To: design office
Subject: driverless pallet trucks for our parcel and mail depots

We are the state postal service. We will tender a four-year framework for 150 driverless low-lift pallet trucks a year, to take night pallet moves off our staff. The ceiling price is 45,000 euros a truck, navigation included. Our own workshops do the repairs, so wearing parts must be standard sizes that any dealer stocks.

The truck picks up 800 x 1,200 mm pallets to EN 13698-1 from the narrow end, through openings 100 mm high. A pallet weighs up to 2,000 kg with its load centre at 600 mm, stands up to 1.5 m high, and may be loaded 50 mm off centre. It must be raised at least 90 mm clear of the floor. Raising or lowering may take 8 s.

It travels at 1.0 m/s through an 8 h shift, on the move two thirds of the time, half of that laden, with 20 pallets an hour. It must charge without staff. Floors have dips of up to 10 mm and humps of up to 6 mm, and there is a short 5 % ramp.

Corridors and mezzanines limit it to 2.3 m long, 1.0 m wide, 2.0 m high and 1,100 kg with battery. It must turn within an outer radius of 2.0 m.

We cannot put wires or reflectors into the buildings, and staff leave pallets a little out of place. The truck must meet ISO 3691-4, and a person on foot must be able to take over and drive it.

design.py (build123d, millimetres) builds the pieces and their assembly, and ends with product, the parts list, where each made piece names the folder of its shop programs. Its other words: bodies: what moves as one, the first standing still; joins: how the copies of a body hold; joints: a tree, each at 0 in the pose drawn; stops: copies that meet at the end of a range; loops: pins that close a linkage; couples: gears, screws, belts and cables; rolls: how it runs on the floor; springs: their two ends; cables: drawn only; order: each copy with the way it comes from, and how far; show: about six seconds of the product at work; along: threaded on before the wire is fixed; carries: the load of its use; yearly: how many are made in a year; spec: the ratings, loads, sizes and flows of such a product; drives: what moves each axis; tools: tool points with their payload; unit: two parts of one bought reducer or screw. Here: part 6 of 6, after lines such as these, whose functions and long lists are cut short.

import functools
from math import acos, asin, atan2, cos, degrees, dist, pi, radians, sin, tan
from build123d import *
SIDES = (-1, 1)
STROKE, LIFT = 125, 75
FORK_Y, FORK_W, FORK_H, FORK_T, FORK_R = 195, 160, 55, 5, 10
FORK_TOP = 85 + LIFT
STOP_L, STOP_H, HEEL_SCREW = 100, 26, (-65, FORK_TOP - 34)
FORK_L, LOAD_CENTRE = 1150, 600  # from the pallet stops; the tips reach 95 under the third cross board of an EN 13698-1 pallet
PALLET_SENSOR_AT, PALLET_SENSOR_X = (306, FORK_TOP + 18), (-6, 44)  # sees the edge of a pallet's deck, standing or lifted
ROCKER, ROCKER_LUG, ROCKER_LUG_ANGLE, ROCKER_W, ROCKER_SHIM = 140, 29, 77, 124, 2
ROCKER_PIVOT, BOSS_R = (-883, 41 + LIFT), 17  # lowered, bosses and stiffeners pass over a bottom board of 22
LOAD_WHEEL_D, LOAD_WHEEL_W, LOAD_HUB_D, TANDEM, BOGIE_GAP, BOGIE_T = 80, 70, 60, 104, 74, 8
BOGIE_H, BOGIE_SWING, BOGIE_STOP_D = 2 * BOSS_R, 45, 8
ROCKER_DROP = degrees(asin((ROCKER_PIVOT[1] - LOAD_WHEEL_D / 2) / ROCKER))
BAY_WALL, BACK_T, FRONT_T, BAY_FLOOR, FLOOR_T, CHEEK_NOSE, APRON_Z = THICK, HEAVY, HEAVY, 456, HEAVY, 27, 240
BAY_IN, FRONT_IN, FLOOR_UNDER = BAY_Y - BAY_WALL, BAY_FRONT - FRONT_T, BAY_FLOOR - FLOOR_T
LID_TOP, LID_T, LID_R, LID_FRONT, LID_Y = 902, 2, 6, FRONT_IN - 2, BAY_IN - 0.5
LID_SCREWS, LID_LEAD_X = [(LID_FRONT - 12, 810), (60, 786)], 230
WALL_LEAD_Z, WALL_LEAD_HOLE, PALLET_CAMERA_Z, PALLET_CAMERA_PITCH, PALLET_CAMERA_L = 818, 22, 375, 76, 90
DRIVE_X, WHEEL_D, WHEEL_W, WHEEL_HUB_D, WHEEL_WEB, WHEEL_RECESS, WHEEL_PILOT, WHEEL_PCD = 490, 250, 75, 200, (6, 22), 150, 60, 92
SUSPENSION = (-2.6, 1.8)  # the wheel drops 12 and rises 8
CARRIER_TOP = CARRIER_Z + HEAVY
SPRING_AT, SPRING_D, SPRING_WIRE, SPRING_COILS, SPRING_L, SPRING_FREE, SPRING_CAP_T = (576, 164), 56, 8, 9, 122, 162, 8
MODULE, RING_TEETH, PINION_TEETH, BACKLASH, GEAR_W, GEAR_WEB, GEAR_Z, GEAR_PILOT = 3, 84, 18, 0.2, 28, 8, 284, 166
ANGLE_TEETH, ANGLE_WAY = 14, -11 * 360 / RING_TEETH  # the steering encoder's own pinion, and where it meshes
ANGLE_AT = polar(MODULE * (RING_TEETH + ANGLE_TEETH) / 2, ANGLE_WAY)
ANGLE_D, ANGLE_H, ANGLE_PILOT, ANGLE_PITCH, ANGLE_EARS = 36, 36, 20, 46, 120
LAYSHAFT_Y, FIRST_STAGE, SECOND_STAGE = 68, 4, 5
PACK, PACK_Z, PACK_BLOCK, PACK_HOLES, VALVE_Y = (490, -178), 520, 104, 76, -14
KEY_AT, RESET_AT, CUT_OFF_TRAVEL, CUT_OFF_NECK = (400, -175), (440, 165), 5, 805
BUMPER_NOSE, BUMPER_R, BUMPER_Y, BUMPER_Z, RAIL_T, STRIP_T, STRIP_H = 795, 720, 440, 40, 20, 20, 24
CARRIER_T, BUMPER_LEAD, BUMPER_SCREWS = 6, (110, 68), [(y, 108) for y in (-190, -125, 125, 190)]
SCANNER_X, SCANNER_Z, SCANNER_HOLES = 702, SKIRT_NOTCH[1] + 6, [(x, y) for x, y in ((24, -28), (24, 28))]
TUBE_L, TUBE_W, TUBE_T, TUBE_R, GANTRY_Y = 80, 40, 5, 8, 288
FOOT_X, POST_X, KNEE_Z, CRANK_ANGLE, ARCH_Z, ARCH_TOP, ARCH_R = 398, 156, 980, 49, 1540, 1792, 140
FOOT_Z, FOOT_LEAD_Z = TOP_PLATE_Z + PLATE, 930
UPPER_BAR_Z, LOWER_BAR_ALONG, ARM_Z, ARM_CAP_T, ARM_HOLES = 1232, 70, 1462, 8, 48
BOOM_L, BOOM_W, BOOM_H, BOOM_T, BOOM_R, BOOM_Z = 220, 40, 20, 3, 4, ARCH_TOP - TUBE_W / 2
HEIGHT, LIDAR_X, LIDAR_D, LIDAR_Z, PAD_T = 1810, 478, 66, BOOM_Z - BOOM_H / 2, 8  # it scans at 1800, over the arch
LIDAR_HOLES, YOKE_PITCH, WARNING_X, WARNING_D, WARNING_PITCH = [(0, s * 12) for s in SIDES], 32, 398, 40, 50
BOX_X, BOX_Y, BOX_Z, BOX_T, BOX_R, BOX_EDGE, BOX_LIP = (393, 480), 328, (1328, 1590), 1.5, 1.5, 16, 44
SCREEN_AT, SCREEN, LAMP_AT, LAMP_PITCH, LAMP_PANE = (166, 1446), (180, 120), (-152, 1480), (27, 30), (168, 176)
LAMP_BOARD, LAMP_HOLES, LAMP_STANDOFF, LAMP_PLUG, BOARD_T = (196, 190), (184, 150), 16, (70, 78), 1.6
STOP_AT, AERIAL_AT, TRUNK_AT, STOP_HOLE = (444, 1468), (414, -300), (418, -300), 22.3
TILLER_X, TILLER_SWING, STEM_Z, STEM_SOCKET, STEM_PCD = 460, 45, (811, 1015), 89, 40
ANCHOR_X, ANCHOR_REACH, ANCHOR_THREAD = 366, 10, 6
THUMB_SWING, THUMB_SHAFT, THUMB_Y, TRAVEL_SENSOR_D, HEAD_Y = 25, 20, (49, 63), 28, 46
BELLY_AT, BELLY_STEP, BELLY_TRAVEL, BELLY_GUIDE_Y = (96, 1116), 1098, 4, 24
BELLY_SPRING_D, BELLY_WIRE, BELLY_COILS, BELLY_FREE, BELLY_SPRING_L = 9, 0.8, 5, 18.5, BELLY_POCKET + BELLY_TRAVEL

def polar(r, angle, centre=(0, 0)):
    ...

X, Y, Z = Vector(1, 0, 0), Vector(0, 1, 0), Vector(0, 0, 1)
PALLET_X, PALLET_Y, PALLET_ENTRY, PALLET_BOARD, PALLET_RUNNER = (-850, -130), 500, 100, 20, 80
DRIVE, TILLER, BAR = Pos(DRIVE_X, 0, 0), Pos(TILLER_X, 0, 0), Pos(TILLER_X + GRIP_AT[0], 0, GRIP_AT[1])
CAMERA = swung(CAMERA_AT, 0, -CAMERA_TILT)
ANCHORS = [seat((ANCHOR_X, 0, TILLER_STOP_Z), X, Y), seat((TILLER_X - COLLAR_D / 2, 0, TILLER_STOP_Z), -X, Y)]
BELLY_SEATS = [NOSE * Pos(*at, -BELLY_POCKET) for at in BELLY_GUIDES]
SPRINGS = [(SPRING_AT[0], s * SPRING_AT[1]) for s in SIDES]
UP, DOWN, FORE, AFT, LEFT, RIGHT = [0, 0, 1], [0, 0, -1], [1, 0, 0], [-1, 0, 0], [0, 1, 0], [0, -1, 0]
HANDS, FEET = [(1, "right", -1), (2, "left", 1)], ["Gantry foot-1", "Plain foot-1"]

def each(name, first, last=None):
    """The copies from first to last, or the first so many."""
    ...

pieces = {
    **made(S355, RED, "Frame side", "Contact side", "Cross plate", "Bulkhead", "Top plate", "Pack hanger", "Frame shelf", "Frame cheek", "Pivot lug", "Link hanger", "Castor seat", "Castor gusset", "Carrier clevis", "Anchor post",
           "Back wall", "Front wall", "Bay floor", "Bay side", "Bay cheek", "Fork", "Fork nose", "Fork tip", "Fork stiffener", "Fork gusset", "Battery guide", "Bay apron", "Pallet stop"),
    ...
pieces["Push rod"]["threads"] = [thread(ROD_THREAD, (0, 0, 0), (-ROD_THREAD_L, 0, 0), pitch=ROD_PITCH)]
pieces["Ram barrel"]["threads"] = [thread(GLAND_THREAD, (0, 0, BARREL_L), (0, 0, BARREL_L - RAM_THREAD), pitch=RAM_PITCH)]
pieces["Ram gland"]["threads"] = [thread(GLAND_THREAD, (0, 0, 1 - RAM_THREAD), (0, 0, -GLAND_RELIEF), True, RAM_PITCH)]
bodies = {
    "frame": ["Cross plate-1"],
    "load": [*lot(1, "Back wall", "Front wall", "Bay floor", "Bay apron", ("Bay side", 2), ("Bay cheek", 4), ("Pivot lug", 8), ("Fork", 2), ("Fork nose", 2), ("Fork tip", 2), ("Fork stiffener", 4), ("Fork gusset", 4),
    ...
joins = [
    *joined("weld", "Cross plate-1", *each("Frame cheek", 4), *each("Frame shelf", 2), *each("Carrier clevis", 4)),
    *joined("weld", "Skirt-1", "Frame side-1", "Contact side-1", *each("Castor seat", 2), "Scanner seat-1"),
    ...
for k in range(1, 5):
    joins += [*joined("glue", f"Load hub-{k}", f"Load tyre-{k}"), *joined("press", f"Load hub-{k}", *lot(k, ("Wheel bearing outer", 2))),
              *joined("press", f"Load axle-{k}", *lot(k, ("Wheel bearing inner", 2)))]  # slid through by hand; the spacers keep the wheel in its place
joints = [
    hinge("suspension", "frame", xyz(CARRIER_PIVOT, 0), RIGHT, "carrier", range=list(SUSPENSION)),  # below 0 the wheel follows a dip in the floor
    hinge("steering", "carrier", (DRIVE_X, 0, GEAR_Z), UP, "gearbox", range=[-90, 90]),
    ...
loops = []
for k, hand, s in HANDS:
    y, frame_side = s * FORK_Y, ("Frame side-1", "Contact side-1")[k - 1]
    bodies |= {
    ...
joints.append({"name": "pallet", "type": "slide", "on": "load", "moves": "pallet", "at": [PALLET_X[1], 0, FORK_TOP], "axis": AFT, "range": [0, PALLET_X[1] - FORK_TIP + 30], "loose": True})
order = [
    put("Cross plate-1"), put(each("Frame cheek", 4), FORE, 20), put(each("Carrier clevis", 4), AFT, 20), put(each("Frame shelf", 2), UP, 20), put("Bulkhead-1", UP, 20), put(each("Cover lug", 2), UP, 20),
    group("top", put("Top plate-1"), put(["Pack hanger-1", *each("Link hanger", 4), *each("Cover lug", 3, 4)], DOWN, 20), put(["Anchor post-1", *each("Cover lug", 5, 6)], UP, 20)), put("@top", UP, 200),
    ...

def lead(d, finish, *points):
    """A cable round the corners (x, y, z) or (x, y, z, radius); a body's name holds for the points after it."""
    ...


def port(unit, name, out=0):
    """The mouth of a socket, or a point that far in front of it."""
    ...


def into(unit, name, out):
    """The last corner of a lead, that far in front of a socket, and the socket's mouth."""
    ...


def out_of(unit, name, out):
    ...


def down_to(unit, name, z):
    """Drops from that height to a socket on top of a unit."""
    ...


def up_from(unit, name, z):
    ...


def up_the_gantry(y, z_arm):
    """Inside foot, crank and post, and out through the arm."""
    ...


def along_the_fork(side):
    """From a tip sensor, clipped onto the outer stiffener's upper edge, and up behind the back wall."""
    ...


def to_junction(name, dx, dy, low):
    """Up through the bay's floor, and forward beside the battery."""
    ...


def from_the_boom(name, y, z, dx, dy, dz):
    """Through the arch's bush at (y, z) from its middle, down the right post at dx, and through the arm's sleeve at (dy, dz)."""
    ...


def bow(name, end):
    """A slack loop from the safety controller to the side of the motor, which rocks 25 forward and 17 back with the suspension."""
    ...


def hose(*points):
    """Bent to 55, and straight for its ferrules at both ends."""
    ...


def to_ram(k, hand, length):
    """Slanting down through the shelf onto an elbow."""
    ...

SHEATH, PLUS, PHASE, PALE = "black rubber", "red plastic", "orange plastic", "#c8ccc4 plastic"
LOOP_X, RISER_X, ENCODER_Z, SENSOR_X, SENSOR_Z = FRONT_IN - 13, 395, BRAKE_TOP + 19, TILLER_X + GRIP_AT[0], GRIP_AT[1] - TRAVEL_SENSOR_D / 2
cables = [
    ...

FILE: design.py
    lead(5, SHEATH, "carrier", (DRIVE * Pos(*ANGLE_AT, CARRIER_TOP + ANGLE_H)).position + X * 8, "frame", (600, -108, 420), (600, 62, 417), (540, 96, 440), (446, 86, 500), (431, 78, 560), *into("safety", "angle", 17)),
    lead(4, SHEATH, *along_the_fork(1), *to_junction("left", 2.5, -1.3, 395)),
    lead(4, SHEATH, *along_the_fork(-1), *[(BACK_T + 11, s * 272, FLOOR_UNDER - 11) for s in SIDES], *to_junction("right", -2.5, -1.3, 408)),
    lead(4, SHEATH, "load", (PALLET_SENSOR_X[1], *PALLET_SENSOR_AT), *to_junction("pallet", 0, 2.9, PALLET_SENSOR_AT[1])),
    lead(6, SHEATH, "load", *out_of("junction", "safety", 130), "frame", (LOOP_X, 146, 544, 50), (LOOP_X, 22, 544, 50), (LOOP_X, 22, 641), (315, 18, 641), (345, 14, 640), (420, 14, 640), (437, 34, 628), *into("safety", "forks", 22)),
    lead(6, SHEATH, (SCANNER_X - 46, 36, 130), (633, 36, 130), (631, 88, 190), (628, 88, 360), (596, 88, 440), *into("safety", "scanner", 40)),
    lead(4, SHEATH, (776, BUMPER_LEAD[0], BUMPER_Z + STRIP_H / 2), (776, *BUMPER_LEAD), (640, *BUMPER_LEAD), (631, 112, 190), (628, 112, 360), (596, 112, 440), *into("safety", "bumper", 40)),
    lead(5, SHEATH, *up_from("safety", "coil", 745), (385, 20, 745), (385, -34, 745), (420, -72, 738), (418, -150, 728), (420, -204, 728), (456, -256, 752), *down_to("precharge", "safety", 752)),
    lead(4, SHEATH, *up_from("precharge", "coil", 768), *down_to("contactor", "coil", 768)),
    lead(4, SHEATH, port("safety", "steering"), port("steering", "safety")),
    lead(6, SHEATH, *up_from("safety", "traction", 724), port("traction", "safety")),
    bow("brake", (DRIVE_X, 56, 600)),
    bow("encoder", (DRIVE_X, 29, ENCODER_Z)),
    lead(5, SHEATH, *out_of("traction", "encoder", 30), (521, 56, 729), "carrier", *[(*polar(r, 65, (DRIVE_X, 0)), ENCODER_Z) for r in (56, 29)]),

    # Computer
    lead(12, SHEATH, "load", (-30, 0, PALLET_CAMERA_Z + 38), (-30, 0, 450, 90), (-9, 14, 540, 200), (-9, 22, 660, 200), (-44, 0, 750, 60), (-44, 0, WALL_LEAD_Z), (110, 0, WALL_LEAD_Z),
         (LID_LEAD_X, -200, WALL_LEAD_Z), (LID_LEAD_X, -LID_Y - 2, WALL_LEAD_Z)),  # the pallet camera's lead lies in corrugated conduit as far as the lid's grommet
    lead(7, SHEATH, "load", (LID_LEAD_X, -LID_Y - 2, WALL_LEAD_Z), (LID_LEAD_X, -372, WALL_LEAD_Z), "frame", (FOOT_X, -360, FOOT_LEAD_Z), (FOOT_X, -GANTRY_Y + 8, FOOT_LEAD_Z, 22),
         *up_the_gantry(-GANTRY_Y, ARM_Z - 3), (426, -GANTRY_Y, ARM_Z - 3), *into("computer", "pallet camera", 18)),
    lead(5, SHEATH, (CAMERA * Pos(-20, 0, 40)).position, (CAMERA * Pos(-20, 0, 88)).position, (500, -39, BOOM_Z), (456, -39, BOOM_Z), (428, -10, BOOM_Z), (380, -10, BOOM_Z), *from_the_boom("camera", -2.7, -1.5, 8, -3.6, 2)),
    lead(5, SHEATH, (LIDAR_X - LIDAR_D / 2, 0, BOOM_Z), (404, 0, BOOM_Z), (380, 6, BOOM_Z), *from_the_boom("lidar", 2.7, -1.5, -8, 1.4, 4)),
    lead(3, SHEATH, (WARNING_X - 4, 0, LIDAR_Z + BOOM_T + 1.6), (370, 0, LIDAR_Z + BOOM_T + 1.6), (340, -1, BOOM_Z + 3), *from_the_boom("warning", 0, 3, 16, 4.9, 0.8)),
    lead(5, SHEATH, (460, SCREEN_AT[0], SCREEN_AT[1] - SCREEN[1] / 2), (460, SCREEN_AT[0], 1355), *into("computer", "screen", 33)),
    lead(4, SHEATH, (BOX_X[1] - LAMP_STANDOFF - BOARD_T, LAMP_AT[0] + LAMP_PLUG[0], LAMP_AT[1] + LAMP_PLUG[1]), *down_to("computer", "lamp", LAMP_AT[1] + LAMP_PLUG[1])),
    lead(6, SHEATH, port("computer", "radio"), port("radio", "computer")),
    lead(3, SHEATH, (*AERIAL_AT, BOX_Z[1] - BOX_T - 10), (*AERIAL_AT, 1564), *down_to("radio", "aerial", 1564)),

    # Thermoplastic hoses SAE 100R8, 1/4 inch, 350 bar, least bend radius 50
    hose((452, -218, PACK_Z - 25), (452, -218, 440), *to_ram(0, "right", 120)),
    hose((526, -136, PACK_Z - 25), (526, -136, 402), (600, -50, 402), (600, 50, 402), (548, 98, 412), (424, 98, 420), *to_ram(1, "left", 195)),
]


def lifting(*heights):
    """The lift through those heights, the bogies staying level."""
    turns = [degrees(asin((ROCKER_PIVOT[1] + height - LOAD_WHEEL_D / 2) / ROCKER)) - ROCKER_DROP for height in heights]
    return [{"move": {"lift": height, "right bogie": turn, "left bogie": turn}, "seconds": 0.4, "steady": True} for height, turn in zip(heights, turns)]


SET_DOWN = PALLET_ENTRY - FORK_TOP
WHEEL_TURN = 360 / (pi * WHEEL_D)  # degrees of the drive wheel to a millimetre

product = {
    "name": "Driverless pallet truck AGV",
    "yearly": 150,
    "pieces": pieces,
    "bodies": bodies,
    "joins": joins,
    "joints": joints,
    "loops": loops,
    "couples": [
        {"follows": "pinion", "drive": "steering", "ratio": -RING_TEETH / PINION_TEETH, "between": ["Pinion-1", "Ring gear-1"]},
        {"follows": "encoder pinion", "drive": "steering", "ratio": -RING_TEETH / ANGLE_TEETH, "between": ["Encoder pinion-1", "Ring gear-1"]},
        {"follows": "layshaft", "drive": "traction", "ratio": SECOND_STAGE, "between": ["Layshaft-1", "Output shaft-1"], "unit": True},
        {"follows": "rotor", "drive": "layshaft", "ratio": -FIRST_STAGE, "between": ["Input gear-1", "Layshaft-1"], "unit": True},
    ],
    "stops": [
        {"joint": "lift", "at": -LIFT, "between": ["Piston-1", "Ram base-1"]},
        {"joint": "lift", "at": STROKE - LIFT, "between": ["Piston-1", "Ram gland-1"]},
        {"joint": "belly button", "at": -BELLY_TRAVEL, "between": ["Belly cap-1", "Control head-1"]},
        {"joint": "belly button", "at": 0, "between": ["Belly cap-1", "Belly screw-1"]},
        *[{"joint": "cut-off", "at": at, "between": ["Switch plunger-1", "Battery switch-1"]} for at in (-CUT_OFF_TRAVEL, 0)],
        *[{"joint": "thumb switches", "at": s * THUMB_SWING, "between": ["Thumb shaft-1", "Travel sensor-1"]} for s in SIDES],
        *[{"joint": "suspension", "at": at, "between": ["Carrier-1", stop]} for at, stop in zip(SUSPENSION, ("Frame shelf-1", "Bulkhead-1"))],
        *[{"joint": f"{hand} bogie", "at": s * BOGIE_SWING, "between": [f"Bogie plate-{2 * k}", f"Bogie stop-{2 * k}"]} for k, hand, _ in HANDS for s in SIDES],
        *[{"joint": "handlebar", "at": s * TILLER_SWING, "between": ["Tiller stop-1", f"Housing stop-{k}"]} for k, _, s in HANDS],
    ],
    "springs": [
        *[{"copy": f"Spring-{k}", "from": ["carrier", [*at, CARRIER_TOP]], "to": ["frame", [*at, CARRIER_TOP + SPRING_L]]} for k, at in enumerate(SPRINGS, 1)],
        *[{"copy": f"Belly spring-{k}", "from": ["handlebar", list(place.position)], "to": ["belly button", list(place.position + X * BELLY_SPRING_L)]} for k, place in enumerate(BELLY_SEATS, 1)],
        {"copy": "Centring spring-1", **{end: [body, list((place * Pos(0, 0, ANCHOR_REACH)).position)] for end, body, place in zip(("from", "to"), ("frame", "handlebar"), ANCHORS)}},
    ],
    "rolls": {"along": FORE, "driven_by": "traction",
              "wheels": [["traction", "Drive tyre-1"], *[[f"load wheel {k}", f"Load tyre-{k}"] for k in range(1, 5)], *[[f"{hand} castor wheel", f"Castor wheel-{k}"] for k, hand, _ in HANDS]]},
    "drives": [
        {"joint": "traction", "by": ["Traction stator-1", "Traction rotor-1"], "rated": 220, "peak": 480, "speed": 458, "brake": True, "with": "steering"},
        {"joint": "steering", "by": ["Steering motor-1", "Steering shaft-1"], "rated": 135, "peak": 270, "speed": 90},
        {"joint": "lift", "by": ["Ram barrel-1", "Piston-1"], "rated": 28000, "peak": 33500, "speed": 22, "brake": True},  # both rams together, and the check valve is the brake
    ],
    "tools": [{"on": "Fork-1", "at": [-STOP_L - LOAD_CENTRE, -FORK_Y, FORK_TOP], "payload_kg": 2000}],
    "carries": [{"on": each("Fork", 2), "newtons": 19600}],
    "cables": cables,
    "order": order,
    "show": [
        *lifting(SET_DOWN / 2, SET_DOWN),
        {"move": {"traction": 600 * WHEEL_TURN, "pallet": 600}, "seconds": 1.2},
        {"move": {"traction": 0, "pallet": 0}, "seconds": 1.2},
        *lifting(SET_DOWN / 2, 0, 25, STROKE - LIFT),
        {"move": {"traction": 700 * WHEEL_TURN}, "seconds": 1.2},
        {"move": {"steering": 60, "handlebar": 30}, "seconds": 0.7},
        {"move": {"steering": -60, "handlebar": -30}, "seconds": 1},
    ],
    "spec": {"size": [None, None, HEIGHT], "grams": 950000, "volts": 48, "run_hours": 8, "loads": [{"in": f"Ram barrel-{k}", "bar": 180} for k, *_ in HANDS]},
}
